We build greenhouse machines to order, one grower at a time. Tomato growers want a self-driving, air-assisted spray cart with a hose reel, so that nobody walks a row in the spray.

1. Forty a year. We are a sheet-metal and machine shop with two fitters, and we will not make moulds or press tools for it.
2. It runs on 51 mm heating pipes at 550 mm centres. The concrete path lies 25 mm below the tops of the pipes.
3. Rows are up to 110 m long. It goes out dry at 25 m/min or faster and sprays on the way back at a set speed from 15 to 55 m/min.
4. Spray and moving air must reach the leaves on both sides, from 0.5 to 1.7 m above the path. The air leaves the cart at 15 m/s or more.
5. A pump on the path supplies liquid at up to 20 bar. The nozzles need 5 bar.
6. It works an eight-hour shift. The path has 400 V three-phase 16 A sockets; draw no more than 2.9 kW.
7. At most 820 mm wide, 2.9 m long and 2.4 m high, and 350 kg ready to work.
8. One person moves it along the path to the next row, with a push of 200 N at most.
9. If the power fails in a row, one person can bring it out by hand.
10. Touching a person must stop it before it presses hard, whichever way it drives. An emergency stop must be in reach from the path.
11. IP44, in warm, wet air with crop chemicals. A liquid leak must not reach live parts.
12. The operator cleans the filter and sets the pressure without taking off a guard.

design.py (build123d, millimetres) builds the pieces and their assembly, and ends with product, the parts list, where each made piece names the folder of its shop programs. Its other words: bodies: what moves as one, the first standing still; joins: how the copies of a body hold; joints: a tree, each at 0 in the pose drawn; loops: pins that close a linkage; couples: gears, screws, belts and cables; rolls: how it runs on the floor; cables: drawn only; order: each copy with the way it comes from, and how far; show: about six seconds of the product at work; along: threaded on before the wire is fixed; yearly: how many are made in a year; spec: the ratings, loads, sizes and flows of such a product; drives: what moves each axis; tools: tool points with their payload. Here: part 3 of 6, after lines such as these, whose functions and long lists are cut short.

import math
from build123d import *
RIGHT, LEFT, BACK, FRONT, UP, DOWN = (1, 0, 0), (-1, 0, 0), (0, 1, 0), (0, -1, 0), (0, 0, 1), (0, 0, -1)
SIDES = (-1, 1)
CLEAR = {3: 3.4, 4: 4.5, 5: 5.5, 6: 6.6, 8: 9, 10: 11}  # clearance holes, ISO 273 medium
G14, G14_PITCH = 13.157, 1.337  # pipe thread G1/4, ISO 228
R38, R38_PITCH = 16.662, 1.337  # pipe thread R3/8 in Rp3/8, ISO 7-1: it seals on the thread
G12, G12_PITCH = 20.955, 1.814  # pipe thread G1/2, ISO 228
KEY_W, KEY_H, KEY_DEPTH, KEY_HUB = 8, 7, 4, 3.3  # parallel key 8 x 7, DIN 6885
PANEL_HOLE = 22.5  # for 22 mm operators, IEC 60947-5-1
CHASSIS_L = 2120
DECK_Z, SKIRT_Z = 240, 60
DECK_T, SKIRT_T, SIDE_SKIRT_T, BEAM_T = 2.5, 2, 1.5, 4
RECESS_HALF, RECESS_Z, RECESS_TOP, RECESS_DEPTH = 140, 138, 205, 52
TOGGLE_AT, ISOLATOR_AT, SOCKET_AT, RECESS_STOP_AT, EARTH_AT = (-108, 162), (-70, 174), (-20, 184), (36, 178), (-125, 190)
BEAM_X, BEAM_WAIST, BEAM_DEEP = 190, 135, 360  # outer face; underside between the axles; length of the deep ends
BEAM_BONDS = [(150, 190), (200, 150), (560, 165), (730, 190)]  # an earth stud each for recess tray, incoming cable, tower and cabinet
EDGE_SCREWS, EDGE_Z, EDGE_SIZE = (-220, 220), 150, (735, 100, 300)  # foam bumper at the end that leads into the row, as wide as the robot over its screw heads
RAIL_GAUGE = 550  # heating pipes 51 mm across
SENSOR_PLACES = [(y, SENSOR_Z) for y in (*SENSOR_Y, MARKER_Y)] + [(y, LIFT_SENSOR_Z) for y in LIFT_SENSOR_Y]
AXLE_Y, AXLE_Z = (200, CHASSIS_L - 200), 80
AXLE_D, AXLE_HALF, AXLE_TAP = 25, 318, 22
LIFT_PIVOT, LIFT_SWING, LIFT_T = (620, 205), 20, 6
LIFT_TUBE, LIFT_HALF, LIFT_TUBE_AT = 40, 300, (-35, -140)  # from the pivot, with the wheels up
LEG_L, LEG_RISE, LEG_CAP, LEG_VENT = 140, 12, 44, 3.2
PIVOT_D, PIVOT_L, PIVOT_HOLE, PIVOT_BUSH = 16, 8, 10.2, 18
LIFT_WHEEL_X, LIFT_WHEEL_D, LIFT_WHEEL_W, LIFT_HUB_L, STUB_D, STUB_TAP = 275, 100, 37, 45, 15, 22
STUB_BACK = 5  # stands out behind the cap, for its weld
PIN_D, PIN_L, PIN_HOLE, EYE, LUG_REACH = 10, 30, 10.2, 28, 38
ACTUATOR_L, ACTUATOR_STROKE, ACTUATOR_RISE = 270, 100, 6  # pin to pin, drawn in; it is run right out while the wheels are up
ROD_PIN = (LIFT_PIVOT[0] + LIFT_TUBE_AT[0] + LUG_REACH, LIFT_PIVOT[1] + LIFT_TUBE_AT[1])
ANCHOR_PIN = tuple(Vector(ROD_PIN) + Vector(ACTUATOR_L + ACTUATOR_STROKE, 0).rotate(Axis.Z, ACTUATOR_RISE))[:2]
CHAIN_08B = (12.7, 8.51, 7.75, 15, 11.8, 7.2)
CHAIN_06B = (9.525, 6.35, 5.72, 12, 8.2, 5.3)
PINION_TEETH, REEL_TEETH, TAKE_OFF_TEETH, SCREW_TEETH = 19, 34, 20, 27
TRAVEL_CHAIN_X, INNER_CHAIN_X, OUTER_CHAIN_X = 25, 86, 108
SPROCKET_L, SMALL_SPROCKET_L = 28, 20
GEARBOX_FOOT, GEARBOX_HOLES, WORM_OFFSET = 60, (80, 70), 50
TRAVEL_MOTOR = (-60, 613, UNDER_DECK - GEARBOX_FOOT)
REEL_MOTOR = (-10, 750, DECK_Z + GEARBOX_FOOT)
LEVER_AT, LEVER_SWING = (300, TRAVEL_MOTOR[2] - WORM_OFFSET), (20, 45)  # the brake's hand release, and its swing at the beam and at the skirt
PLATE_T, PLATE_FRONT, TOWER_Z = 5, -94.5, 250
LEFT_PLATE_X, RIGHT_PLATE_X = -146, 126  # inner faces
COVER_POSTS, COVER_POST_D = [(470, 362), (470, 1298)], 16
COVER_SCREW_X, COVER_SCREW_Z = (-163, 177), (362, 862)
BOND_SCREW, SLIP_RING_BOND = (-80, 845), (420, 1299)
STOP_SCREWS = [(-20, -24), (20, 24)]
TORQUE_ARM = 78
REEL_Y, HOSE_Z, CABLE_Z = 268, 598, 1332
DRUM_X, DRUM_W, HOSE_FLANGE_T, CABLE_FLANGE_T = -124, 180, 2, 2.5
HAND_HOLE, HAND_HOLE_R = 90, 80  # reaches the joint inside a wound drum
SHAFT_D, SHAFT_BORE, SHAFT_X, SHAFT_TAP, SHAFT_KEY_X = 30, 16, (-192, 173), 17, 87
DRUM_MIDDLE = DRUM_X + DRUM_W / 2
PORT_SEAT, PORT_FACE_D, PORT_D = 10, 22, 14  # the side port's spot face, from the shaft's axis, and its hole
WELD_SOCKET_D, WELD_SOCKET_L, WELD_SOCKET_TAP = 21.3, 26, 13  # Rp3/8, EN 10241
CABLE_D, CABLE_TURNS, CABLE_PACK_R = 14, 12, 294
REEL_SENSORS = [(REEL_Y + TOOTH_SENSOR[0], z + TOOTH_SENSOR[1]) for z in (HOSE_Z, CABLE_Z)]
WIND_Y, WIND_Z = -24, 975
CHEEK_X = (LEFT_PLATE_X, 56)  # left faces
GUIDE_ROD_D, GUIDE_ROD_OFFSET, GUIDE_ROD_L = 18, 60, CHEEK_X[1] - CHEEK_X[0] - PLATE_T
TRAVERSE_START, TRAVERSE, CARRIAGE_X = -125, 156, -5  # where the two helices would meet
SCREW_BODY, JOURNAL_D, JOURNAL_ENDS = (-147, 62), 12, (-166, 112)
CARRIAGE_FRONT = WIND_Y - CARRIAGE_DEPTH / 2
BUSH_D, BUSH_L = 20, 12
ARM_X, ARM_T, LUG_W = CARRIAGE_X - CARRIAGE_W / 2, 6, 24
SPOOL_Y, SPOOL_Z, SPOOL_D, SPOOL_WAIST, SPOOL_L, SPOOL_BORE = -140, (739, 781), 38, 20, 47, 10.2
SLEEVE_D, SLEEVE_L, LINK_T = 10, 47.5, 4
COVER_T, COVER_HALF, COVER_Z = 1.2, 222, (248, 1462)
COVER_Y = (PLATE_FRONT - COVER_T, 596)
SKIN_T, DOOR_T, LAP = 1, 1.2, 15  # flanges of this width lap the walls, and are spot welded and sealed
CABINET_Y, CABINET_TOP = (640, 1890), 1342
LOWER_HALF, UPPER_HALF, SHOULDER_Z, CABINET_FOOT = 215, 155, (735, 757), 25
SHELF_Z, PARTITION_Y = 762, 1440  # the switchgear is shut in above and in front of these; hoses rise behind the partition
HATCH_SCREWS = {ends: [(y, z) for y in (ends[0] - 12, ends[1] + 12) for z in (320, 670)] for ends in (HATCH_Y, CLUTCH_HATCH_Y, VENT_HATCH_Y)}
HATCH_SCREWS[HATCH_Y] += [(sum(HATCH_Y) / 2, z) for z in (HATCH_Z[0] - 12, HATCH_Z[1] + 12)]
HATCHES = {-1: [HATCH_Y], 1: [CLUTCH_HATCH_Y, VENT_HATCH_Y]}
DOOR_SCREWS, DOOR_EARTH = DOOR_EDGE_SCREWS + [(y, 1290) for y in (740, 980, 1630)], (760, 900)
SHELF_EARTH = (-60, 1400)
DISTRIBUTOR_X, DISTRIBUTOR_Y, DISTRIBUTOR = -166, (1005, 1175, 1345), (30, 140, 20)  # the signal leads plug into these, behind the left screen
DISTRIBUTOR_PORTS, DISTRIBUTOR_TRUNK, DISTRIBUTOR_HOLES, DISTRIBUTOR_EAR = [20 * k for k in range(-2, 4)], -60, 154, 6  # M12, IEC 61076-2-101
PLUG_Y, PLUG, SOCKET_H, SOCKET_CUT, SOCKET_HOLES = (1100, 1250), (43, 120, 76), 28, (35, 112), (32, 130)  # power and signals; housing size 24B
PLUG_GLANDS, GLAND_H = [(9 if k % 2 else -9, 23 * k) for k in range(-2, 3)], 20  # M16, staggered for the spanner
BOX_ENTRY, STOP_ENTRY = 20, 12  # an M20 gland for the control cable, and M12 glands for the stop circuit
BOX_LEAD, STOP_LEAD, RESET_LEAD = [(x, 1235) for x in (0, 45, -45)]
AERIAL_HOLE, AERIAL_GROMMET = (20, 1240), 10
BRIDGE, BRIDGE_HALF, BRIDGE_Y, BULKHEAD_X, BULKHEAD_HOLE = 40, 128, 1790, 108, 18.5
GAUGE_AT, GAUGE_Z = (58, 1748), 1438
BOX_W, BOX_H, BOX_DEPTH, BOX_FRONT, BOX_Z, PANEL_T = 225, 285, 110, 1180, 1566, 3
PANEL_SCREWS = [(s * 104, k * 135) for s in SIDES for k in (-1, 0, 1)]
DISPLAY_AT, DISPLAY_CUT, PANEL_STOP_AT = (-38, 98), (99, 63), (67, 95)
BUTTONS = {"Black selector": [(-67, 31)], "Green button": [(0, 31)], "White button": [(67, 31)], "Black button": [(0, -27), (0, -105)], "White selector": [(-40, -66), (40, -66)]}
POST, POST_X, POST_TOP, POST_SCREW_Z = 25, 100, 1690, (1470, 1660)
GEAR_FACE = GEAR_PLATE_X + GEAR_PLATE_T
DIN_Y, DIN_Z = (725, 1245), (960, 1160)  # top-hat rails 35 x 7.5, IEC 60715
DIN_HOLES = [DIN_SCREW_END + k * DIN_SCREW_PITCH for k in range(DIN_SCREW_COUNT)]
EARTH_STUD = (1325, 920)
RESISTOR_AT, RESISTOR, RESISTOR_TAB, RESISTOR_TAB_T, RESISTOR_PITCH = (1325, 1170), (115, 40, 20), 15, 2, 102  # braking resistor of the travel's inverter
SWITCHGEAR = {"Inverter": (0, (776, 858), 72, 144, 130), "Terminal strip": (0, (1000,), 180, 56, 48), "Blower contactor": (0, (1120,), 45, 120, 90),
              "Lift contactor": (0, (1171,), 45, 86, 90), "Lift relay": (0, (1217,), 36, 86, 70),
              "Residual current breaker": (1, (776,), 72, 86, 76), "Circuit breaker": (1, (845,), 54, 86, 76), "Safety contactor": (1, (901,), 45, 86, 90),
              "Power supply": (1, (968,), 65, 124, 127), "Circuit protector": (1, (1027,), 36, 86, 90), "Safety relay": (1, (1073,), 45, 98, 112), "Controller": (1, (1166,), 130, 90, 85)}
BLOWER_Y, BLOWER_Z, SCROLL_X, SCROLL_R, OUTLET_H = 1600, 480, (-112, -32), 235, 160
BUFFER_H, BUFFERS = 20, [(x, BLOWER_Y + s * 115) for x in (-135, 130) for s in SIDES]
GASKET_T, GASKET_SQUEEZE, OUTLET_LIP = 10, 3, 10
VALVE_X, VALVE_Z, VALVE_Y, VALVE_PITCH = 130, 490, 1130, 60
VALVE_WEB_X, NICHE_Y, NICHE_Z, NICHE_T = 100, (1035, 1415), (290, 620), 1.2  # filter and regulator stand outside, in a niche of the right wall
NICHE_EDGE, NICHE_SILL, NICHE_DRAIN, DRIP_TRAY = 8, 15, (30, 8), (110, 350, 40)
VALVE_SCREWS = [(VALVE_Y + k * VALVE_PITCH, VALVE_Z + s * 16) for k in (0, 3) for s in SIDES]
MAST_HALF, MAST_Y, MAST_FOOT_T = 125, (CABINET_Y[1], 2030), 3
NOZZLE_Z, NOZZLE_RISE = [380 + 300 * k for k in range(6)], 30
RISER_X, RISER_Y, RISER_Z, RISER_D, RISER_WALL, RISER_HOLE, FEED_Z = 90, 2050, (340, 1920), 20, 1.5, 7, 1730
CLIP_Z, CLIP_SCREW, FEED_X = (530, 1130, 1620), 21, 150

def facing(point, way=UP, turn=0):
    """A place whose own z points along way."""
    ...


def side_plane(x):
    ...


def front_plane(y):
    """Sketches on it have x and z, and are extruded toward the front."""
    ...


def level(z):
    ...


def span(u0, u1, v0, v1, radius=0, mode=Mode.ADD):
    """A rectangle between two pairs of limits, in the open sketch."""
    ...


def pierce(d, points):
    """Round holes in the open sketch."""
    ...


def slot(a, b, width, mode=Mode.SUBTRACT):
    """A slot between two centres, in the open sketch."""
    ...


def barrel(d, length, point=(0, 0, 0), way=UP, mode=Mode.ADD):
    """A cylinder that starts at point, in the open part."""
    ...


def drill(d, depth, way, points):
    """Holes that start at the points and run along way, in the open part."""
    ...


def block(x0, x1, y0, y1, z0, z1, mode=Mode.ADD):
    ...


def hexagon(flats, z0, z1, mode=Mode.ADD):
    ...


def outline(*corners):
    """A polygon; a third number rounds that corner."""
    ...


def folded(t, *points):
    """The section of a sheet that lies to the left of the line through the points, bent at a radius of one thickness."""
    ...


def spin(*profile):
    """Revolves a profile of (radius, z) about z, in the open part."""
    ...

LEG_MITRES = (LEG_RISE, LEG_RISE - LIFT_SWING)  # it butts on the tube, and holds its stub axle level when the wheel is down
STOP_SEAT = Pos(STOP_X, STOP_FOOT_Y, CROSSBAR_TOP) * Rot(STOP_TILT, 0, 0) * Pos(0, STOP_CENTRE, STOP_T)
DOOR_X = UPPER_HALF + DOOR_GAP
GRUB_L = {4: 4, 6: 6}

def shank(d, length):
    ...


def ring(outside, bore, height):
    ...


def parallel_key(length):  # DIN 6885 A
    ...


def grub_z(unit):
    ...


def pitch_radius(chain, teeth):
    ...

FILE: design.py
def toothed_plate(chain, teeth):
    """Teeth to ISO 606 about z, with a gap on +x."""
    pitch, seat, flank = chain[0], 0.51 * chain[1], math.radians(27)
    root, tip = (-seat * math.sin(flank), seat * math.cos(flank)), (0.2 * pitch, (seat + 0.2 * pitch * math.sin(flank)) / math.cos(flank))
    with BuildSketch() as gap:
        with BuildLine():
            ThreePointArc(root, (-seat, 0), (root[0], -root[1]))
            Polyline((root[0], -root[1]), (tip[0], -tip[1]), (pitch / 2, 0), tip, root)
        make_face()
    with BuildPart() as plate:
        with BuildSketch():
            Circle(pitch_radius(chain, teeth) + 0.2 * pitch)
            with PolarLocations(pitch_radius(chain, teeth), teeth):
                add(gap.sketch, mode=Mode.SUBTRACT)
        extrude(amount=chain[5] / 2, both=True)
    return plate.part


def hub_bore(bore, grub_at, keyed=True):
    """The bore, keyway and set screw hole of a hub along z, in the open part."""
    drill(bore, 100, UP, [(0, 0, -50)])
    drill(6, 50, RIGHT, [(0, 0, grub_at)])
    if keyed:
        block(0, bore / 2 + KEY_HUB, -KEY_W / 2, KEY_W / 2, -50, 50, Mode.SUBTRACT)


def sprocket(chain, teeth, bore, hub, length):
    with BuildPart() as wheel:
        add(toothed_plate(chain, teeth))
        barrel(hub, length, (0, 0, chain[5] / 2), DOWN)
        hub_bore(bore, -length / 2, keyed=bore > JOURNAL_D)
    return wheel.part


CLUTCH_GRUB = -34
# Sprockets: chain, teeth, bore, hub, length
TRAVEL_SPROCKET = (CHAIN_08B, PINION_TEETH, AXLE_D, 60, SPROCKET_L)
REEL_SPROCKET = (CHAIN_08B, REEL_TEETH, SHAFT_D, 70, SPROCKET_L)
TAKE_OFF_SPROCKET = (CHAIN_06B, TAKE_OFF_TEETH, SHAFT_D, 48, SMALL_SPROCKET_L)
SCREW_SPROCKET = (CHAIN_06B, SCREW_TEETH, JOURNAL_D, 40, SMALL_SPROCKET_L)


def make_slip_clutch():  # friction linings, soft coil springs that follow their wear, and a ring nut
    with BuildPart() as clutch:
        add(toothed_plate(CHAIN_08B, PINION_TEETH))
        spin((0, -40), (20, -40), (20, -19), (24, -19), (30, -15), (30, -13), (24, -13), (24, -11), (31, -11), (31, 10.5), (0, 10.5))
        hexagon(50, -28, -19)
        hub_bore(AXLE_D, CLUTCH_GRUB)
    return clutch.part


def chain_pins(chain, first, second):
    """The pins of a chain round two sprockets, each given as y, z, teeth and the angle of a gap."""
    radii = [pitch_radius(chain, wheel[2]) for wheel in (first, second)]
    across = Vector(second[:2]) - Vector(first[:2])
    heading, spread = math.degrees(math.atan2(across.Y, across.X)), math.degrees(math.acos((radii[0] - radii[1]) / across.length))
    wraps = []
    for (y, z, teeth, turn), r, ends in zip((first, second), radii, ((spread, 360 - spread), (-spread, spread))):
        start, end = [round((heading + a - turn) * teeth / 360) for a in ends]
        wraps.append([Vector(y, z) + Vector(r, 0).rotate(Axis.Z, turn + k * 360 / teeth) for k in range(start, end + 1)])
    runs = [following[0] - wrap[-1] for wrap, following in zip(wraps, wraps[::-1])]
    wrapped = len(wraps[0]) + len(wraps[1]) - 2
    free = 2 * math.ceil((wrapped + sum(run.length for run in runs) / chain[0]) / 2) - wrapped  # the next even number of pitches that closes
    counts = round(runs[0].length / chain[0]), free - round(runs[0].length / chain[0])
    pins = []
    for wrap, run, links in zip(wraps, runs, counts):
        pins += wrap + [wrap[-1] + run * (k / links) for k in range(1, links)]
    return pins


CHAINS = {"Travel chain": (CHAIN_08B, (*TRAVEL_MOTOR[1:], PINION_TEETH, 180), (AXLE_Y[0], AXLE_Z, PINION_TEETH, 0)),
          "Hose reel chain": (CHAIN_08B, (*REEL_MOTOR[1:], PINION_TEETH, 0), (REEL_Y, HOSE_Z, REEL_TEETH, 0)),
          "Cable reel chain": (CHAIN_08B, (*REEL_MOTOR[1:], PINION_TEETH, 0), (REEL_Y, CABLE_Z, REEL_TEETH, 0)),
          "Level wind chain": (CHAIN_06B, (REEL_Y, HOSE_Z, TAKE_OFF_TEETH, 0), (WIND_Y, WIND_Z, SCREW_TEETH, 180))}


def roller_chain(chain, first, second):
    pitch, roller, inside, outside, height = chain[:5]
    pins = chain_pins(chain, first, second)
    normals = [(b - a).normalized().cross(Vector(DOWN)) for a, b in zip(pins[-1:] + pins, pins[1:] + pins[:1])]
    edges = []
    for s in SIDES:  # the plates are waisted between the pins
        crests = [p - n * (s * height / 2) for p, n in zip(pins, normals)]
        waists = [(a + b) / 2 - (b - a).normalized().cross(Vector(DOWN)) * (s * 0.4 * height) for a, b in zip(pins, pins[1:] + pins[:1])]
        edges.append(Wire([Edge.make_three_point_arc(*arc) for arc in zip(waists[-1:] + waists, crests, waists)]))
    with BuildPart() as part:
        with BuildSketch(level(inside / 2), level(-outside / 2)):
            add(Face(edges[1], [edges[0]]))
        extrude(amount=(outside - inside) / 2, dir=UP)
        with Locations(*pins):
            Cylinder(roller / 2, inside)
    return part.part


def induction_motor(d, length):
    """A finned housing along z, with its fan cowl and a terminal box on +y."""
    with BuildPart() as motor:
        with BuildSketch():
            Circle(0.44 * d)
            with PolarLocations(0.46 * d, 24):
                Rectangle(0.07 * d, 3)
        extrude(amount=1.15 * d)
        spin((0, 1.15 * d), (d / 2, 1.15 * d), (d / 2, length, 7), (0, length))
        with BuildSketch(level(length)):
            for k in (0.38, 0.28, 0.18):
                Circle(k * d)
                Circle((k - 0.05) * d, mode=Mode.SUBTRACT)
        extrude(amount=-3, mode=Mode.SUBTRACT)
        block(-MOTOR_BOX / 2, MOTOR_BOX / 2, 0.3 * d, d / 2 + MOTOR_BOX_H, MOTOR_BOX_AT - MOTOR_BOX / 2, MOTOR_BOX_AT + MOTOR_BOX / 2)
    return motor.part


MOTOR_D, MOTOR_L, BRAKE_L, MOTOR_FLANGE, MOTOR_BOX, MOTOR_BOX_H, MOTOR_BOX_AT = 138, 213, 52, 80, 94, 43, 70  # IEC frame 71
GEARBOX_HALF, GEARBOX_TOP, GEARBOX_TAP = 43, 84, 16
TRAVEL_KEY, CLUTCH_KEY = (62, 87), (58, 156)  # along the output shafts
GEARBOX_FEET = [(s * GEARBOX_HOLES[0] / 2, -GEARBOX_FOOT, k * GEARBOX_HOLES[1] / 2) for s in SIDES for k in SIDES]


def gearmotor(motor_length):
    with BuildPart() as unit:
        with BuildSketch():
            span(-GEARBOX_FOOT, GEARBOX_FOOT, -GEARBOX_FOOT, GEARBOX_TOP, 8)
        extrude(amount=GEARBOX_HALF, both=True)
        barrel(70, 2 * GEARBOX_HALF + 6, (0, 0, -GEARBOX_HALF - 3))
        barrel(70, MOTOR_FLANGE, (0, WORM_OFFSET, 0), RIGHT)
        barrel(120, 10, (MOTOR_FLANGE, WORM_OFFSET, 0), LEFT)
        add(facing((MOTOR_FLANGE, WORM_OFFSET, 0), RIGHT, 180) * induction_motor(MOTOR_D, motor_length))
        drill(AXLE_D + 0.1, 100, UP, [(0, 0, -50)])
        drill(8, GEARBOX_TAP, BACK, GEARBOX_FEET)
    return unit.part


LEVER_BOSS = (TRAVEL_MOTOR[1] - LEVER_AT[0], WORM_OFFSET, -MOTOR_D / 2 - 10)
LEVER_TAP, LEVER_L = 14, 215


def make_travel_gearmotor():
    with BuildPart() as unit:
        add(gearmotor(MOTOR_L + BRAKE_L))
        barrel(16, 20, LEVER_BOSS)  # the brake's release yoke
        drill(8, LEVER_TAP + 2, UP, [LEVER_BOSS])
    return unit.part


def make_release_switch():  # its plunger opens the stop circuit as soon as the lever leaves its rest
    x, y, z = LEVER_BOSS
    with BuildPart() as switch:
        block(x - 51, x - 21, y - 10, y + 10, z - 12, z + 14)
        barrel(6, 15.5, (x - 21, y, z - 6), RIGHT)
        drill(MOTOR_D, MOTOR_L + BRAKE_L, RIGHT, [(MOTOR_FLANGE, WORM_OFFSET, 0)])
    return switch.part


def make_brake_lever():
    with BuildPart() as lever:
        spin(*shank(8, LEVER_TAP), (5, 0), (5, LEVER_L - 25), (12.5, LEVER_L - 20, 5), (12.5, LEVER_L, 8), (0, LEVER_L))
    return lever.part


ROD_D, ACTUATOR_MOTOR_X, ACTUATOR_GEAR = 25, 46, (18, 63)


def forked_eye(z, way):
    """An eye round a pin along x, slotted for a flat lug, in the open part; its shank runs along way."""
    barrel(EYE, EYE, (-EYE / 2, 0, z), RIGHT)
    block(-EYE / 2, EYE / 2, -EYE / 2, EYE / 2, z, z + way * 20)
    block(-LIFT_T / 2 - 0.2, LIFT_T / 2 + 0.2, -EYE, EYE, z - way * EYE, z + way * 17, Mode.SUBTRACT)
    drill(PIN_HOLE, EYE, RIGHT, [(-EYE / 2, 0, z)])


def make_actuator():
    low, top = ACTUATOR_GEAR
    with BuildPart() as actuator:
        forked_eye(0, 1)
        with BuildSketch(level(low)):
            slot((0, 0), (ACTUATOR_MOTOR_X, 0), 52, Mode.ADD)
        extrude(amount=top - low)
        barrel(42, 92, (ACTUATOR_MOTOR_X, 0, top))
        barrel(38, ACTUATOR_L - 22 - top, (0, 0, top))
        drill(ROD_D + 0.3, ACTUATOR_L, UP, [(0, 0, top)])
    return actuator.part


def make_actuator_rod():
    with BuildPart() as rod:
        forked_eye(ACTUATOR_L, -1)
        barrel(ROD_D, ACTUATOR_L - 18 - ACTUATOR_GEAR[1], (0, 0, ACTUATOR_GEAR[1]))
    return rod.part


def make_lift_wheel():
    bore, rim, tread, hub = STUB_D / 2 + 0.1, LIFT_WHEEL_D / 2, LIFT_WHEEL_W / 2, LIFT_HUB_L / 2
    side = [(bore, hub), (16, hub), (16, 6), (rim - 10, 6), (rim - 10, tread), (rim, tread, 4)]
    with BuildPart() as wheel:
        spin(*side, *[(r, -z, *rest) for r, z, *rest in side[::-1]])
    return wheel.part


def make_pivot_bush():
    bore, outside = PIVOT_D / 2 + 0.05, PIVOT_BUSH / 2 + 0.04
    with BuildPart() as bush:
        spin((bore, -LIFT_T), (outside, -LIFT_T), (outside, 0), (12, 0), (12, 1), (bore, 1))
    return bush.part


def output_shaft(key_from, key_to):  # comes with its key
    with BuildPart() as shaft:
        barrel(AXLE_D, key_to + GEARBOX_HALF + 5, (0, 0, -GEARBOX_HALF - 3))
        chamfer(shaft.edges().filter_by(GeomType.CIRCLE), 1)
        add(Pos(AXLE_D / 2 - KEY_DEPTH, 0, (key_from + key_to) / 2) * parallel_key(key_to - key_from))
    return shaft.part


# ---------------------------------------------------------------- liquid and air

STEM_L, UNION_X, UNION_ARM, UNION_PORT, UNION_END, PORT_R = 14, 9, 14, 27, 44, 55
SWIVEL_D, SLIP_RING_D, SLIP_RING_GLAND = 40, 120, 22
BULKHEAD_D, FERRULE_TOP, BARB_L = 18, 65, 25
ELBOW_H, NIPPLE_L, NIPPLE_NECK = 12, 10, 3
PORT_TOP = PORT_SEAT + WELD_SOCKET_L
ELBOW_R = PORT_TOP + ELBOW_H

def make_union_stem():  # G1/2, ISO 228
    with BuildPart() as stem:
        barrel(G12, STEM_L, way=DOWN)
        hexagon(27, 0, UNION_X - 1)
        barrel(18, UNION_PORT - 6)
        drill(12, 50, UP, [(0, 0, -STEM_L)])
    return stem.part


def union_body(d, arm_turn):
    """The standing half of a swivel or slip ring, whose torque arm floats on a rubber bush round a post."""
    with BuildPart() as body:
        barrel(d, UNION_END - UNION_X, (0, 0, UNION_X))
        chamfer(body.edges().group_by(Axis.Z)[-1], 2)
        tip = Vector(TORQUE_ARM, 0).rotate(Axis.Z, arm_turn)
        with BuildSketch(level(UNION_ARM - 3)):
            slot((0, 0), (tip.X, tip.Y), 26, Mode.ADD)
        extrude(amount=3)
        barrel(22, 12, (tip.X, tip.Y, UNION_ARM), DOWN)
        foot = (tip.X, tip.Y, RIGHT_PLATE_X + PLATE_T - SHAFT_X[1])
        barrel(12, UNION_ARM - foot[2], foot)
        drill(CLEAR[6], UNION_ARM - foot[2], UP, [foot])
        drill(18.1, UNION_PORT + 5, UP, [(0, 0, 0)])
    return body.part


def make_swivel():
    with BuildPart() as swivel:
        add(union_body(SWIVEL_D, 180))
        barrel(16, PORT_R - BARB_L - 12, (12, 0, UNION_PORT), RIGHT)
        barrel(10.5, BARB_L, (PORT_R, 0, UNION_PORT), LEFT)
        drill(7.5, PORT_R, RIGHT, [(0, 0, UNION_PORT)])
    return swivel.part


def make_slip_ring():  # five concentric tracks
    with BuildPart() as slip_ring:
        add(union_body(SLIP_RING_D, -90))
        barrel(22, SLIP_RING_GLAND + 2, (SLIP_RING_D / 2 - 2, 0, UNION_PORT), RIGHT)
        drill(12.2, SLIP_RING_GLAND, RIGHT, [(SLIP_RING_D / 2, 0, UNION_PORT)])
    return slip_ring.part


def make_shaft_plug():  # DIN 908 G1/2
    with BuildPart() as plug:
        spin((0, -STEM_L), (G12 / 2, -STEM_L), (G12 / 2, 0), (13, 0), (13, 4), (0, 4))
        hexagon(10, -3, 4, Mode.SUBTRACT)
    return plug.part


def make_hose_elbow():  # R3/8, ISO 7-1, set in thread sealant
    top = ELBOW_H
    with BuildPart() as elbow:
        barrel(R38, NIPPLE_L + NIPPLE_NECK, (0, 0, -NIPPLE_L))
        block(-9, 9, -9, 9, NIPPLE_NECK, top + 8)
        barrel(10.5, BARB_L, (0, 0, top), BACK)
        drill(10, NIPPLE_L + top + 4, UP, [(0, 0, -NIPPLE_L)])
        drill(7.5, BARB_L, BACK, [(0, 0, top)])
    return elbow.part


def make_flush_plug():  # R3/8, DIN 909
    with BuildPart() as plug:
        barrel(R38, NIPPLE_L + NIPPLE_NECK, (0, 0, -NIPPLE_L))
        hexagon(19, NIPPLE_NECK, NIPPLE_NECK + 7)
    return plug.part


JOINT_L, JOINT_BOX, CLAMP_L = 64, 42, 12


def make_cable_joint():  # terminals and a cord grip inside the cable drum; R3/8, ISO 7-1, set in thread sealant
    with BuildPart() as joint:
        spin((5.5, -NIPPLE_L, 1), (R38 / 2, -NIPPLE_L), (R38 / 2, NIPPLE_NECK), (11, NIPPLE_NECK), (11, 8), (25, 8, 3), (25, JOINT_BOX, 3), (12, JOINT_BOX), (12, JOINT_L, 3), (CABLE_D / 2 + 0.1, JOINT_L),
             (CABLE_D / 2 + 0.1, JOINT_BOX - 3), (22, JOINT_BOX - 3), (22, 11), (5.5, 11))
        with BuildSketch(level(JOINT_BOX)):
            RegularPolygon(13.5, 6, major_radius=False)
            Circle(CABLE_D / 2 + 0.1, mode=Mode.SUBTRACT)
        extrude(amount=6)
    return joint.part


def hose_clamp(hose, tail):
    with BuildPart() as clamp:
        barrel(hose + 1, CLAMP_L)
        block(-3, 3, 0, hose / 2 + 4, 2, CLAMP_L - 2)
        drill(tail, CLAMP_L, UP, [(0, 0, 0)])
    return clamp.part


def make_bulkhead_fitting():
    with BuildPart() as fitting:
        spin((4, -BRIDGE - 14 - BARB_L), (5.25, -BRIDGE - 14 - BARB_L), (5.25, -BRIDGE - 14), (BULKHEAD_D / 2, -BRIDGE - 14), (BULKHEAD_D / 2, 0), (7, 0), (7, 32), (10, 32), (10, FERRULE_TOP), (4, FERRULE_TOP))
        hexagon(24, 0, 8)
        hexagon(22, 13, 28)
        drill(8, 40, UP, [(0, 0, 0)])
    return fitting.part


GAUGE_D, GAUGE_DEPTH, GAUGE_RISE, GAUGE_BACK = 62, 27.5, 40.5, 9.5
COCK_H = GAUGE_Z - GAUGE_RISE - CABINET_TOP


def make_gauge_cock():  # G1/4, ISO 228
    with BuildPart() as cock:
        spin((0, -14 - BARB_L), (3, -14 - BARB_L), (3, -14), (BULKHEAD_D / 2, -14), (BULKHEAD_D / 2, 0), (6, 0), (6, COCK_H), (0, COCK_H))
        hexagon(22, 0, 6)
        hexagon(19, 16, COCK_H)
        barrel(16, 16, (0, 0, 28), RIGHT)
        drill(G14, 14, DOWN, [(0, 0, COCK_H)])
        drill(3.5, 100, DOWN, [(0, 0, COCK_H)])
    return cock.part


def make_gauge():
    with BuildPart() as gauge:
        barrel(GAUGE_D, GAUGE_DEPTH, (0, GAUGE_BACK, GAUGE_RISE), FRONT)
        fillet(gauge.edges().filter_by(GeomType.CIRCLE), 2)
        block(-7, 7, -7, 7, 0, 14)
        barrel(G14, 13, way=DOWN)
        drill(GAUGE_D - 10, 3, BACK, [(0, GAUGE_BACK - GAUGE_DEPTH, GAUGE_RISE)])
    return gauge.part


def make_gauge_dial():
    with BuildPart() as dial:
        barrel(GAUGE_D - 10, 1)
        with BuildSketch(level(1)):
            with PolarLocations(GAUGE_D / 2 - 9, 11, -45, 297):
                Rectangle(5, 0.8)
        extrude(amount=-0.3, mode=Mode.SUBTRACT)
        with BuildSketch(level(1)):
            Circle(3)
            slot((5, 5), (-14, -14), 1.5, Mode.ADD)
        extrude(amount=0.8)
    return dial.part


VALVE_HALF, VALVE_W, VALVE_BARB, VALVE_TAP, COIL = 28, 60, 35, 14, (32, 40, 34)
VALVE_TAPS = [(0, y - VALVE_Y, z - VALVE_Z) for y, z in VALVE_SCREWS]


def make_valve_block():  # filter, regulator and two valves in a row
    x, first, last = VALVE_W / 2, -VALVE_PITCH / 2, 3.5 * VALVE_PITCH
    with BuildPart() as valves:
        with BuildSketch(level(-VALVE_HALF)):
            for k in range(4):
                span(0, VALVE_W, first + k * VALVE_PITCH - 1, first + (k + 1) * VALVE_PITCH + 1, 6)
        extrude(amount=2 * VALVE_HALF)
        barrel(54, 110, (x, 0, 0), DOWN)  # the bowl drops clear of its element
        barrel(36, 65, (x, VALVE_PITCH, 0))
        barrel(48, 22, (x, VALVE_PITCH, 65))
        barrel(24, 70, (x, 0, 0))
        barrel(10.5, VALVE_BARB, (x, first, 0), FRONT)
        barrel(6, VALVE_BARB, (x, last, 0), BACK)
        for k in (2, 3):
            barrel(10.5, VALVE_HALF + VALVE_BARB, (x, k * VALVE_PITCH, 0))
        drill(8, last - first + VALVE_BARB - 20, BACK, [(x, first - VALVE_BARB, 0)])
        drill(3.5, VALVE_BARB + 25, FRONT, [(x, last + VALVE_BARB, 0)])
        drill(7.5, VALVE_HALF + VALVE_BARB, UP, [(x, k * VALVE_PITCH, 0) for k in (2, 3)])
        drill(6, VALVE_TAP, RIGHT, VALVE_TAPS)
    return valves.part


def make_drip_tray():  # under the filter's bowl; it lifts out
    width, length, height = DRIP_TRAY
    with BuildPart() as tray:
        with BuildSketch():
            RectangleRounded(width, length, 10)
        extrude(amount=height)
        offset(amount=-1.5, openings=tray.faces().sort_by(Axis.Z)[-1])
    return tray.part


def make_valve_coil():
    with BuildPart() as coil:
        block(0, COIL[0], -COIL[1] / 2, COIL[1] / 2, -COIL[2] / 2, COIL[2] / 2)
        fillet(coil.edges().filter_by(Axis.X), 4)
    return coil.part


SADDLE_D, NOZZLE_BOSS, NOZZLE_CAP_X, NOZZLE_CAP_L, CLIP_T = 30, 32, 24, 15, 6
FEED_BARB = 45


NOZZLE_SEAT = Rot(0, 90 - NOZZLE_RISE, 0)


def make_nozzle_body():  # with its anti-drip diaphragm valve behind
    with BuildPart() as body:
        Cylinder(SADDLE_D / 2, 24)
        with Locations(NOZZLE_SEAT):
            barrel(16, NOZZLE_BOSS)
        barrel(14, 22, way=LEFT)
        barrel(23, 12, (-22, 0, 0), LEFT)
        Cylinder(RISER_D / 2, 40, mode=Mode.SUBTRACT)
        drill(RISER_HOLE, 12, RIGHT, [(0, 0, 0)])
        with Locations(NOZZLE_SEAT):
            drill(RISER_HOLE, NOZZLE_BOSS, UP, [(0, 0, 0)])
    return body.part


def make_nozzle_cap():
    with BuildPart() as cap:
        with BuildSketch():
            Circle(10)
            with PolarLocations(10, 6):
                Rectangle(4, 2.5)
        extrude(amount=NOZZLE_CAP_L - 4)
        barrel(12, NOZZLE_CAP_L)
        drill(16, NOZZLE_BOSS - NOZZLE_CAP_X, UP, [(0, 0, 0)])
        drill(1.5, NOZZLE_CAP_L, UP, [(0, 0, 0)])
    return cap.part


def feed_body(barb_way):
    reach = FEED_X - RISER_X
    with BuildPart() as body:
        Cylinder(SADDLE_D / 2, 24)
        barrel(16, reach + 9, way=RIGHT)
        barrel(10.5, FEED_BARB, (reach, 0, 0), barb_way)
        Cylinder(RISER_D / 2, 24, mode=Mode.SUBTRACT)
        drill(8, reach + 5, RIGHT, [(0, 0, 0)])
        drill(7.5, FEED_BARB, barb_way, [(reach, 0, 0)])
    return body.part


def make_pipe_clip():
    foot = MAST_Y[1] - RISER_Y
    with BuildPart() as clip:
        with BuildSketch():
            Circle(13)
            span(-8, 8, foot, 0)
            span(-CLIP_SCREW - 8, 8, foot, foot + CLIP_T)
            pierce(RISER_D, [(0, 0)])
        extrude(amount=8, both=True)
        drill(CLEAR[5], CLIP_T, BACK, [(-CLIP_SCREW, foot, 0)])
    return clip.part


SCROLL_STEP, SCROLL_T, IMPELLER_R, BLOWER_MOTOR = 23, 2, 130, (176, 240)  # IEC frame 90
SCROLL_END = MAST_Y[0] - BLOWER_Y - GASKET_T + GASKET_SQUEEZE
PEDESTAL_T = 9


def scroll_outline(inset):
    top, front, bottom, back = [SCROLL_R - inset - k * SCROLL_STEP for k in range(4)]
    tongue = (IMPELLER_R + 12 - inset, SCROLL_R - OUTLET_H + inset)
    with BuildSketch() as shape:
        with BuildLine():
            ThreePointArc((0, top), (-front, 0), (0, -bottom))
            ThreePointArc((0, -bottom), (back, 0), tongue)
            Polyline(tongue, (SCROLL_END, tongue[1]), (SCROLL_END, top), (0, top))
        make_face()
    return shape.sketch


def make_blower():
    (left, right), base = SCROLL_X, DECK_Z + BUFFER_H - BLOWER_Z
    with BuildPart() as blower:
        with BuildSketch(level(left)):
            add(scroll_outline(0))
        extrude(amount=right - left)
        block(SCROLL_END - 8, SCROLL_END, SCROLL_R - OUTLET_H - OUTLET_LIP, SCROLL_R + OUTLET_LIP, left - OUTLET_LIP, right + OUTLET_LIP)
        with BuildSketch(level(left + SCROLL_T)):
            add(scroll_outline(SCROLL_T))
        extrude(amount=right - left - 2 * SCROLL_T, mode=Mode.SUBTRACT)
        with BuildSketch(level(left)):  # inlet guard
            for r in range(95, 20, -12):
                Circle(r)
                Circle(r - 9, mode=Mode.SUBTRACT)
            with PolarLocations(0, 2, 45, 180):
                Rectangle(200, 5, mode=Mode.SUBTRACT)
        extrude(amount=SCROLL_T, mode=Mode.SUBTRACT)
        add(Pos(0, 0, right) * induction_motor(*BLOWER_MOTOR))
        with BuildSketch(level(right + 4)):  # pedestal
            span(-70, 70, base, -65)
            span(-67, 67, base, -92, mode=Mode.SUBTRACT)
        extrude(amount=180)
        block(-130, 130, base, base + PEDESTAL_T, BUFFERS[0][0] - 18, right + 184)
        drill(CLEAR[8], PEDESTAL_T, BACK, [(y - BLOWER_Y, base, x) for x, y in BUFFERS])
        drill(24.1, 122, UP, [(0, 0, right - SCROLL_T)])
    return blower.part


def make_impeller():
    left, right = SCROLL_X[0] + 8, SCROLL_X[1] - 8
    with BuildPart() as impeller:
        barrel(2 * IMPELLER_R, 2, (0, 0, right), DOWN)
        add(Pos(0, 0, left) * ring(2 * IMPELLER_R, 190, 2))
        with BuildSketch(level(left)):
            with PolarLocations(0.82 * IMPELLER_R, 12):
                Rectangle(55, 1.5, rotation=45)
        extrude(amount=right - left)
        barrel(50, 35, (0, 0, right), DOWN)
        barrel(24, 120, (0, 0, right))
    return impeller.part


def make_buffer():
    with BuildPart() as buffer:
        spin(*shank(8, 20), (15, 0), (15, 2), (13.5, BUFFER_H / 2, 20), (15, BUFFER_H - 2), (15, BUFFER_H), (4, BUFFER_H), (4, BUFFER_H - 8), (0, BUFFER_H - 8))
    return buffer.part


def make_carriage_bush():
    with BuildPart() as bush:
        spin((GUIDE_ROD_D / 2 + 0.04, 1 - BUSH_L), (BUSH_D / 2 + 0.04, 1 - BUSH_L), (BUSH_D / 2 + 0.04, 0), (13, 0), (13, 1), (GUIDE_ROD_D / 2 + 0.04, 1))
    return bush.part


# ---------------------------------------------------------------- electrics

BARREL_D, BARREL_L, BEZEL_D, BEZEL_H, BLOCK_DEPTH = 22, 14, 29.5, 9, 38  # 22 mm operators, IEC 60947-5-1
STOP_HEAD_D, STOP_DISC_D, STOP_DISC_T, STOP_RISE = 38, 60, 1, 36
STOP_BOX, STOP_BASE_H, STOP_LID_H, BOX_WALL = (72, 80), 20, 30, 3
STOP_LID_SCREWS, STOP_LID_SINK = [(s * 28, k * 32) for s in SIDES for k in SIDES], 5
STOP_PORT = (0, STOP_BOX[1] / 2, STOP_BASE_H / 2)  # takes an M12 gland
DISPLAY, DISPLAY_SCREEN, DISPLAY_DEPTH = (108, 70), (80, 34), 32
DISPLAY_TAPS = [(s * 30, 0, -DISPLAY_DEPTH) for s in SIDES]
DIN_W, DIN_DEPTH, DIN_CATCH = 35, 7.5, 0.5
# Sensors: length, how much of it stands out on the nut's side, and whether the socket is on that side
CHASSIS_SENSOR = (70, 52.5, False)
SENSORS = {**dict.fromkeys(("Rail sensor", "Marker sensor", "Lift sensor"), CHASSIS_SENSOR), "Hose sensor": (70, 30.5, True), "Reel sensor": (55, 37.5, True)}
M12_D, M12_L, SENSOR_PLUG, LEAD_PLUG_L = 12, 8, (23, 25), 40  # connectors M12 x 1, IEC 61076-2-101; the angled plug's rise and reach
SOCKET_FLANGE_T, SOCKET_RISE = 4, 20


def operator_body():
    """Bezel and threaded barrel, in the open part."""
    spin((0, -BARREL_L), (BARREL_D / 2, -BARREL_L), (BARREL_D / 2, 0), (BEZEL_D / 2, 0), (BEZEL_D / 2, BEZEL_H, 1.5), (12, BEZEL_H), (12, BEZEL_H - 2), (0, BEZEL_H - 2))


def make_button_bezel():
    with BuildPart() as bezel:
        operator_body()
    return bezel.part


def make_button_cap():
    with BuildPart() as cap:
        spin((0, BEZEL_H - 2), (11.7, BEZEL_H - 2), (11.7, BEZEL_H + 0.5, 1), (0, BEZEL_H + 0.5))
    return cap.part


def make_push_button():
    with BuildPart() as button:
        operator_body()
        add(make_button_cap())
    return button.part


def selector(reach, height):
    with BuildPart() as switch:
        add(make_push_button())
        with BuildSketch(level(BEZEL_H - 1)):
            slot((0, 3 - reach), (0, 11), 6, Mode.ADD)
        extrude(amount=height)
        fillet(switch.edges().group_by(Axis.Z)[-1], 1.5)
    return switch.part


def make_stop_head():
    top = STOP_RISE
    with BuildPart() as head:
        spin((0, BEZEL_H - 2), (10, BEZEL_H - 2), (10, top - 14), (STOP_HEAD_D / 2, top - 12), (STOP_HEAD_D / 2, top - 3, 4), (8, top, 30), (0, top))
    return head.part


def make_pendant_socket():
    with BuildPart() as socket:
        operator_body()
        barrel(26, 18)
        drill(19, 12, DOWN, [(0, 0, 18)])
    return socket.part


def contact_block(width, depth):  # with the ring that holds the operator
    with BuildPart() as contacts:
        barrel(29, 13, way=DOWN)
        block(-width / 2, width / 2, -20, 20, -13, -depth)
        drill(BARREL_D, 13, DOWN, [(0, 0, 0)])
    return contacts.part


def make_toggle_switch():
    with BuildPart() as switch:
        block(-14.5, 14.5, -8.75, 8.75, -20, 0)
        spin((0, 0), (6, 0), (6, 12), (2, 12), (3, 29, 2), (0, 29))
    return switch.part


def plastic_box(width, height, depth, corner, bosses):
    """An open box with a boss for each lid screw, in the open part."""
    with BuildSketch() as outside:
        RectangleRounded(width, height, corner)
    extrude(outside.sketch, depth)
    with BuildSketch(level(BOX_WALL)) as inside:
        RectangleRounded(width - 2 * BOX_WALL, height - 2 * BOX_WALL, corner - BOX_WALL)
        pierce(12, bosses)
    extrude(inside.sketch, depth, mode=Mode.SUBTRACT)


def stop_cheeks(joint, way, mode):
    """The base rises into the lid at both sides, in the open part."""
    with BuildSketch(side_plane(STOP_BOX[0] / 2 - BOX_WALL), side_plane(-STOP_BOX[0] / 2)) as cheeks:
        add(outline((-24, joint), (24, joint), (14, joint + way * 18, 8), (-14, joint + way * 18, 8)))
    extrude(cheeks.sketch, BOX_WALL, dir=RIGHT, mode=mode)


def make_stop_box():
    with BuildPart() as box:
        plastic_box(*STOP_BOX, STOP_BASE_H, 7, STOP_LID_SCREWS)
        stop_cheeks(STOP_BASE_H, 1, Mode.ADD)
        for s, way in zip(SIDES, (RIGHT, LEFT)):  # knock-outs
            drill(20, 1.5, way, [(s * STOP_BOX[0] / 2, 0, STOP_BASE_H)])
        drill(4, 14, DOWN, [(x, y, STOP_BASE_H) for x, y in STOP_LID_SCREWS])
        drill(CLEAR[4], BOX_WALL, UP, [(x, y, 0) for x, y in STOP_SCREWS])
        drill(STOP_ENTRY, BOX_WALL, FRONT, [STOP_PORT])
    return box.part


def make_stop_lid():
    with BuildPart() as lid:
        plastic_box(*STOP_BOX, STOP_LID_H, 7, STOP_LID_SCREWS)
        fillet(lid.edges().group_by(Axis.Z)[0], 2)
        stop_cheeks(STOP_LID_H, -1, Mode.SUBTRACT)
        drill(CLEAR[4], STOP_LID_H, UP, [(x, y, 0) for x, y in STOP_LID_SCREWS])
        drill(7.6, STOP_LID_SINK, UP, [(x, y, 0) for x, y in STOP_LID_SCREWS])
        drill(PANEL_HOLE, BOX_WALL, UP, [(0, 0, 0)])
    return lid.part


BOX_BASE = BOX_DEPTH - PANEL_T
BOX_BACK = BOX_FRONT + BOX_DEPTH
BOX_PORTS = [(d, (x, -BOX_H / 2, BOX_BACK - y)) for d, (x, y) in ((BOX_ENTRY, BOX_LEAD), (STOP_ENTRY, STOP_LEAD), (STOP_ENTRY, RESET_LEAD))]


def make_control_box():
    with BuildPart() as box:
        plastic_box(BOX_W, BOX_H, BOX_BASE, 6, PANEL_SCREWS)
        drill(4, 12, DOWN, [(x, y, BOX_BASE) for x, y in PANEL_SCREWS])
        drill(CLEAR[5], BOX_WALL, UP, [(s * POST_X, z - BOX_Z, 0) for s in SIDES for z in POST_SCREW_Z])
        for d, port in BOX_PORTS:
            drill(d, BOX_WALL, BACK, [port])
    return box.part


def cable_gland(d, bore):
    with BuildPart() as gland:
        spin((bore / 2, -8), (d / 2, -8), (d / 2, 0), (d / 2 + 1, 0), (d / 2 + 1, d + 2, 2), (bore / 2, d + 2))
        hexagon(round(1.22 * d), 0, 5)
        drill(bore, 5, UP, [(0, 0, 0)])
    return gland.part


def make_display():
    with BuildPart() as display:
        with BuildSketch():
            RectangleRounded(*DISPLAY, 2)
        extrude(amount=5)
        block(-DISPLAY_SCREEN[0] / 2, DISPLAY_SCREEN[0] / 2, -DISPLAY_SCREEN[1] / 2 - 2, DISPLAY_SCREEN[1] / 2 - 2, 3, 5, Mode.SUBTRACT)
        with BuildSketch():
            RectangleRounded(DISPLAY_CUT[0] - 0.4, DISPLAY_CUT[1] - 0.4, 2)
        extrude(amount=-DISPLAY_DEPTH)
        drill(4, 10, UP, DISPLAY_TAPS)
    return display.part


def make_display_clamp():
    half, back = DISPLAY_CUT[0] / 2 + 3, -DISPLAY_DEPTH - SKIRT_T
    with BuildPart() as clamp:
        with BuildSketch(front_plane(12)):
            add(folded(SKIRT_T, (-half - 1, -PANEL_T), (-half - 1, back), (half + 1, back), (half + 1, -PANEL_T)))
        extrude(amount=24)
        drill(CLEAR[4], SKIRT_T, DOWN, DISPLAY_TAPS)
    return clamp.part


def make_display_screen():
    with BuildPart() as screen:
        block(-DISPLAY_SCREEN[0] / 2, DISPLAY_SCREEN[0] / 2, -DISPLAY_SCREEN[1] / 2 - 2, DISPLAY_SCREEN[1] / 2 - 2, 3, 4)
    return screen.part


def make_din_rail():  # IEC 60715
    with BuildPart() as rail:
        with BuildSketch(side_plane(0)):
            Polygon((-13.5, 0), (13.5, 0), (13.5, DIN_DEPTH - 1), (DIN_W / 2, DIN_DEPTH - 1), (DIN_W / 2, DIN_DEPTH), (12.5, DIN_DEPTH), (12.5, 1),
                    (-12.5, 1), (-12.5, DIN_DEPTH), (-DIN_W / 2, DIN_DEPTH), (-DIN_W / 2, DIN_DEPTH - 1), (-13.5, DIN_DEPTH - 1), align=None)
        extrude(amount=DIN_Y[1] - DIN_Y[0])
        drill(CLEAR[4], 1, UP, [(along, 0, 0) for along in DIN_HOLES])
    return rail.part


def rail_unit(name):
    """Switchgear that clips on a top-hat rail, with a terminal shoulder above and below."""
    width, height, depth = SWITCHGEAR[name][2:]
    with BuildPart() as unit:
        with BuildSketch(side_plane(-width / 2)):
            span(-height / 2, height / 2, 3, 0.75 * depth)
            span(-0.27 * height, 0.27 * height, 3, depth, 2)
            span(-DIN_W / 2, DIN_W / 2, DIN_DEPTH - 1, DIN_DEPTH, mode=Mode.SUBTRACT)
            Polygon((-DIN_W / 2 - 1, 3), (DIN_W / 2 + 1, 3), (DIN_W / 2 - DIN_CATCH, DIN_DEPTH - 1), (DIN_CATCH - DIN_W / 2, DIN_DEPTH - 1), align=None, mode=Mode.SUBTRACT)
            span(-DIN_W / 2 - 5, -DIN_W / 2 - 2.5, 3, 22, mode=Mode.SUBTRACT)  # the catch springs back into this slit
        extrude(amount=width)
        with Locations((0, 0, 0.75 * depth)):
            with GridLocations(9, 0.8 * height, int(width / 9), 2):
                Cylinder(2.5, 6, mode=Mode.SUBTRACT)
    return unit.part


def make_braking_resistor():
    length, width, height = RESISTOR
    with BuildPart() as resistor:
        with BuildSketch():
            RectangleRounded(length, width, 3)
            pierce(CLEAR[4], [(s * RESISTOR_PITCH / 2, 0) for s in SIDES])
        extrude(amount=RESISTOR_TAB_T)
        with BuildSketch(side_plane(RESISTOR_TAB - length / 2)):
            span(-width / 2, width / 2, 0, height, 1)
        extrude(amount=length - 2 * RESISTOR_TAB)
    return resistor.part


def sensor_socket(length, out, on_nut_side):
    return facing((0, 0, out), UP) if on_nut_side else facing((0, 0, out - length), DOWN)


def proximity_sensor(length, out, on_nut_side):  # with its lock nut and its M12 socket
    with BuildPart() as sensor:
        barrel(18, length, (0, 0, out), DOWN)
        hexagon(24, 0, 4)
        with Locations(sensor_socket(length, out, on_nut_side)):
            barrel(M12_D, M12_L)
    return sensor.part


def make_sensor_plug():
    rise, reach = SENSOR_PLUG
    with BuildPart() as plug:
        spin((M12_D / 2, 0), (7.5, 0), (7.5, 12), (6.5, 12), (6.5, rise + 7, 3), (0, rise + 7), (0, M12_L + 1), (M12_D / 2, M12_L + 1))
        barrel(10, reach, (0, 0, rise), RIGHT)
    return plug.part


def make_lead_plug():  # it passes the grommets
    with BuildPart() as plug:
        spin((0, -M12_L), (M12_D / 2, -M12_L), (M12_D / 2, 0), (7.25, 0), (7.25, 12), (6, 12), (6, 28), (4, LEAD_PLUG_L), (0, LEAD_PLUG_L))
    return plug.part


def fitted_gland(point, way):
    """An M16 gland that comes fitted to a housing, in the open part."""
    with BuildPart(mode=Mode.PRIVATE) as gland:
        hexagon(19, 0, 5)
        spin((0, 0), (8.5, 0), (8.5, GLAND_H, 2), (0, GLAND_H))
    add(facing(point, way) * gland.part)


def make_distributor():
    width, length, height = DISTRIBUTOR
    with BuildPart() as box:
        with BuildSketch():
            RectangleRounded(width, DISTRIBUTOR_HOLES + 14, 6)
            pierce(CLEAR[4], [(0, s * DISTRIBUTOR_HOLES / 2) for s in SIDES])
        extrude(amount=DISTRIBUTOR_EAR)
        with BuildSketch():
            RectangleRounded(width, length, 3)
        extrude(amount=height)
        drill(M12_D, M12_L + 1, DOWN, [(0, y, height) for y in DISTRIBUTOR_PORTS])
        fitted_gland((0, DISTRIBUTOR_TRUNK, height), UP)
    return box.part


def make_cabinet_socket():  # on its gasket under the shelf
    with BuildPart() as socket:
        with BuildSketch():
            RectangleRounded(PLUG[0], SOCKET_HOLES[1] + 10, 4)
            with GridLocations(*SOCKET_HOLES, 2, 2):
                Circle(CLEAR[4] / 2, mode=Mode.SUBTRACT)
        extrude(amount=-SOCKET_FLANGE_T)
        with BuildSketch():
            RectangleRounded(*PLUG[:2], 5)
        extrude(amount=-SOCKET_H)
        with BuildSketch():
            RectangleRounded(SOCKET_CUT[0] - 1, SOCKET_CUT[1] - 1, 2)
        extrude(amount=SOCKET_RISE)
        with BuildSketch(level(-SOCKET_H)):
            RectangleRounded(*SOCKET_CUT, 2)
        extrude(amount=15, mode=Mode.SUBTRACT)
    return socket.part


def make_cabinet_plug():  # the socket's lever locks it
    with BuildPart() as plug:
        with BuildSketch():
            RectangleRounded(*PLUG[:2], 5)
        extrude(amount=-PLUG[2])
        with BuildSketch():
            RectangleRounded(SOCKET_CUT[0] - 0.2, SOCKET_CUT[1] - 0.2, 2)
        extrude(amount=14)
        for x, y in PLUG_GLANDS:
            fitted_gland((x, y, -PLUG[2]), DOWN)
    return plug.part


def make_safety_edge():  # a foam bumper: it trips within 30, and gives 200 more
    width, height, depth = EDGE_SIZE
    with BuildPart() as edge:
        with BuildSketch(side_plane(-width / 2)):
            add(outline((-height / 2, 0), (height / 2, 0), (height / 2, depth, 40), (-height / 2, depth, 40)))
        extrude(amount=width)
        drill(6, 12, UP, [(x, 0, 0) for x in EDGE_SCREWS])
    return edge.part


def make_aerial():
    with BuildPart() as aerial:
        spin((0, -12), (6, -12), (6, 0), (12, 0), (12, 32, 3), (7, 32), (7, 45, 3), (0, 45))
    return aerial.part


# ---------------------------------------------------------------- where the copies stand

HERE = [Location()]
OUT = {-1: LEFT, 1: RIGHT}
HANDS = [Rot(0, 0, 180), Location()]  # left, right


def at(seats, *offsets):
    """Every offset on every seat."""
    return [seat * offset for seat in seats for offset in offsets]


def grub(unit):
    return facing((unit[6] / 2 + GRUB_L[unit[10]], 0, grub_z(unit)), RIGHT)


def hub_grub(bore, z):
    """A set screw on top of a key."""
    return facing((bore / 2 - KEY_DEPTH + KEY_H + GRUB_L[6], 0, z), RIGHT)


def bolt_holes(unit, z):
    return [Pos(s * unit[2] / 2, 0, z) for s in SIDES]


def on_mast(screws, front, half, side_screws):
    return [facing((x, front, z), FRONT) for x, z in screws] + [facing((s * half, y, z), OUT[s]) for y, z in side_screws for s in SIDES]


AXLES = [facing((0, y, AXLE_Z), RIGHT) for y in AXLE_Y]
AXLE_SEATS = [facing((s * BEAM_X, y, AXLE_Z), OUT[s]) for y in AXLE_Y for s in SIDES]
AXLE_RINGS = [seat * Rot(0, 0, -90 * s) for seat, s in zip(AXLE_SEATS, SIDES * 2)]
AXLE_END = AXLE_HALF - BEAM_X
ENCODER_SEAT = facing((BEAM_X - BEAM_T, AXLE_Y[1], AXLE_Z), LEFT, -90)
ENDS = [Location(), Pos(0, CHASSIS_L) * Rot(0, 0, 180)]  # front, rear
LIFT_FRAMES = at(ENDS, Pos(0, *LIFT_PIVOT))
LIFT_TUBES = at(LIFT_FRAMES, Pos(0, *LIFT_TUBE_AT))
LEGS = at(LIFT_TUBES, *[Pos(s * LIFT_WHEEL_X, -LIFT_TUBE / 2) * Rot(90 - LEG_RISE, 0, 90) for s in SIDES])
LEG_ENDS = at(LEGS, Location((0, 0, LEG_L), (0, -LEG_MITRES[1], 0)))
STUBS = at(LEG_ENDS, Pos(0, 0, -STUB_BACK))
PIVOTS = at(ENDS, *[facing((s * BEAM_X, *LIFT_PIVOT), OUT[s]) for s in SIDES])
ACTUATORS = at(ENDS, Pos(0, *ANCHOR_PIN) * Rot(90 + ACTUATOR_RISE, 0, 0))
LIFT_PINS = at(ENDS, *[facing((-EYE / 2, *pin), LEFT) for pin in (ROD_PIN, ANCHOR_PIN)])
TRAVEL_SEAT, REEL_MOTOR_SEAT = facing(TRAVEL_MOTOR, RIGHT, 180), facing(REEL_MOTOR, RIGHT)
TRAVEL_SPROCKETS = [AXLES[0] * Pos(0, 0, TRAVEL_CHAIN_X), TRAVEL_SEAT * Pos(0, 0, TRAVEL_CHAIN_X - TRAVEL_MOTOR[0])]
CLUTCHES = [facing((INNER_CHAIN_X, *REEL_MOTOR[1:]), RIGHT), facing((OUTER_CHAIN_X, *REEL_MOTOR[1:]), LEFT)]
PLATE_OUT = {-1: LEFT_PLATE_X - PLATE_T, 1: RIGHT_PLATE_X + PLATE_T}
REELS = [facing((0, REEL_Y, z), RIGHT) for z in (HOSE_Z, CABLE_Z)]
REEL_SEATS = [facing((PLATE_OUT[s], REEL_Y, z), OUT[s], turn) for z, turn in ((HOSE_Z, 90), (CABLE_Z, 0)) for s in SIDES]
REEL_RINGS = [facing((PLATE_OUT[s], REEL_Y, z), OUT[s], turn * s) for z, turn in ((HOSE_Z, 0), (CABLE_Z, 90)) for s in SIDES]
REEL_SPROCKETS = [REELS[0] * Pos(0, 0, INNER_CHAIN_X), REELS[1] * Pos(0, 0, OUTER_CHAIN_X)]
TAKE_OFF = [REELS[0] * Pos(0, 0, OUTER_CHAIN_X)]
UNIONS = at(REELS, Pos(0, 0, SHAFT_X[1]))
SCREW = facing((0, WIND_Y, WIND_Z), RIGHT, 180)
WIND_SEATS = [facing((CHEEK_X[0], WIND_Y, WIND_Z), LEFT, 90), facing((CHEEK_X[1] + PLATE_T, WIND_Y, WIND_Z), RIGHT, 90)]
WIND_RINGS = at(WIND_SEATS, Rot(0, 0, 90))
ROD_Z = [WIND_Z + s * GUIDE_ROD_OFFSET for s in SIDES]
CARRIAGE_FACE = facing((CARRIAGE_X, CARRIAGE_FRONT, WIND_Z), FRONT)
SPOOL_X = ARM_X + ARM_T
SPOOL_MIDDLE = (SPOOL_X + SLEEVE_L / 2, SPOOL_Y, sum(SPOOL_Z) / 2)
PANEL = facing((0, BOX_FRONT, BOX_Z), FRONT)
STOP_TOP = STOP_SEAT * Pos(0, 0, STOP_BASE_H + STOP_LID_H)
STOPS = [STOP_TOP, PANEL * Pos(PANEL_STOP_AT)]
BUTTON_AT = {name: [PANEL * Pos(p) for p in points] for name, points in BUTTONS.items()}
GAUGE = Pos(*GAUGE_AT, GAUGE_Z - GAUGE_RISE)
BLOWER = [facing((0, BLOWER_Y, BLOWER_Z), RIGHT)]
VALVES = Pos(VALVE_WEB_X, VALVE_Y, VALVE_Z)
RISERS = [Pos(s * RISER_X, RISER_Y) * hand for s, hand in zip(SIDES, HANDS)]
SADDLES = [Pos(-RISER_X, RISER_Y) * Rot(0, 180, 0), Pos(RISER_X, RISER_Y)]
EARTHS = [facing((GEAR_FACE, *EARTH_STUD), RIGHT, -90), facing((EARTH_AT[0], RECESS_DEPTH + SKIRT_T, EARTH_AT[1]), BACK, 180),
          facing((*SHELF_EARTH, SHELF_Z + SKIN_T), UP, -90)]

BONDS = [facing((PLATE_OUT[-1], *BOND_SCREW), LEFT), facing((PLATE_OUT[1], *SLIP_RING_BOND), RIGHT, 180),
         *[facing((s * (BEAM_X - BEAM_T), *p), OUT[-s], turn) for p, s, turn in zip(BEAM_BONDS, (-1, -1, -1, 1), (180, 180, 90, 0))]]
CHASSIS_SENSORS = [Pos(RAIL_GAUGE / 2, y, z) * Rot(180, 0, 0) for y, z in SENSOR_PLACES]
TOOTH_SENSORS = [facing((PLATE_OUT[1], *p), RIGHT) for p in REEL_SENSORS]
SENSOR_PLUGS = at(CHASSIS_SENSORS, sensor_socket(*CHASSIS_SENSOR) * Rot(0, 0, 180)) + [
    place * sensor_socket(*SENSORS[name]) for place, name in zip(TOOTH_SENSORS, ("Hose sensor", "Reel sensor"))]
PORT_Y, PORT_Z = [middle + y for middle in DISTRIBUTOR_Y for y in DISTRIBUTOR_PORTS], DECK_Z + DISTRIBUTOR[2]
FLANGE_FACES = [(reel * Pos(HAND_HOLE_R, 0, x) * turn, t) for reel, t in zip(REELS, (HOSE_FLANGE_T, CABLE_FLANGE_T))
                for x, turn in ((DRUM_X - t, Rot(180, 0, 0)), (DRUM_X + DRUM_W + t, Location()))]
HATCH_SEATS = [facing((s * LOWER_HALF, y, z), OUT[s]) for s in SIDES for ends in HATCHES[s] for y, z in HATCH_SCREWS[ends]]
DOOR_BOND = facing((DOOR_X, *DOOR_EARTH), LEFT)
DOOR_SEATS = [facing((DOOR_X + DOOR_T, y, z), RIGHT) for y, z in DOOR_SCREWS]
COVER_SEATS = [facing((x, COVER_Y[0], z), FRONT) for x in COVER_SCREW_X for z in COVER_SCREW_Z] + [facing((s * COVER_HALF, y, z), OUT[s]) for s in SIDES for y, z in COVER_POSTS]
WALL_GLANDS = [*[Pos(*lead, CABINET_TOP) for lead in (BOX_LEAD, STOP_LEAD, RESET_LEAD)], facing((AERIAL_HOLE[0], PARTITION_Y + SKIN_T, AERIAL_HOLE[1]), BACK)]
NOZZLES = [Pos(0, 0, z) * riser for riser in RISERS for z in NOZZLE_Z]
PLUG_Z = SHELF_Z - SOCKET_H
WELD_SOCKETS = at(REELS, facing((PORT_SEAT, 0, DRUM_MIDDLE), RIGHT, -90)) + at(RISERS, facing((0, 0, RISER_Z[0]), DOWN))
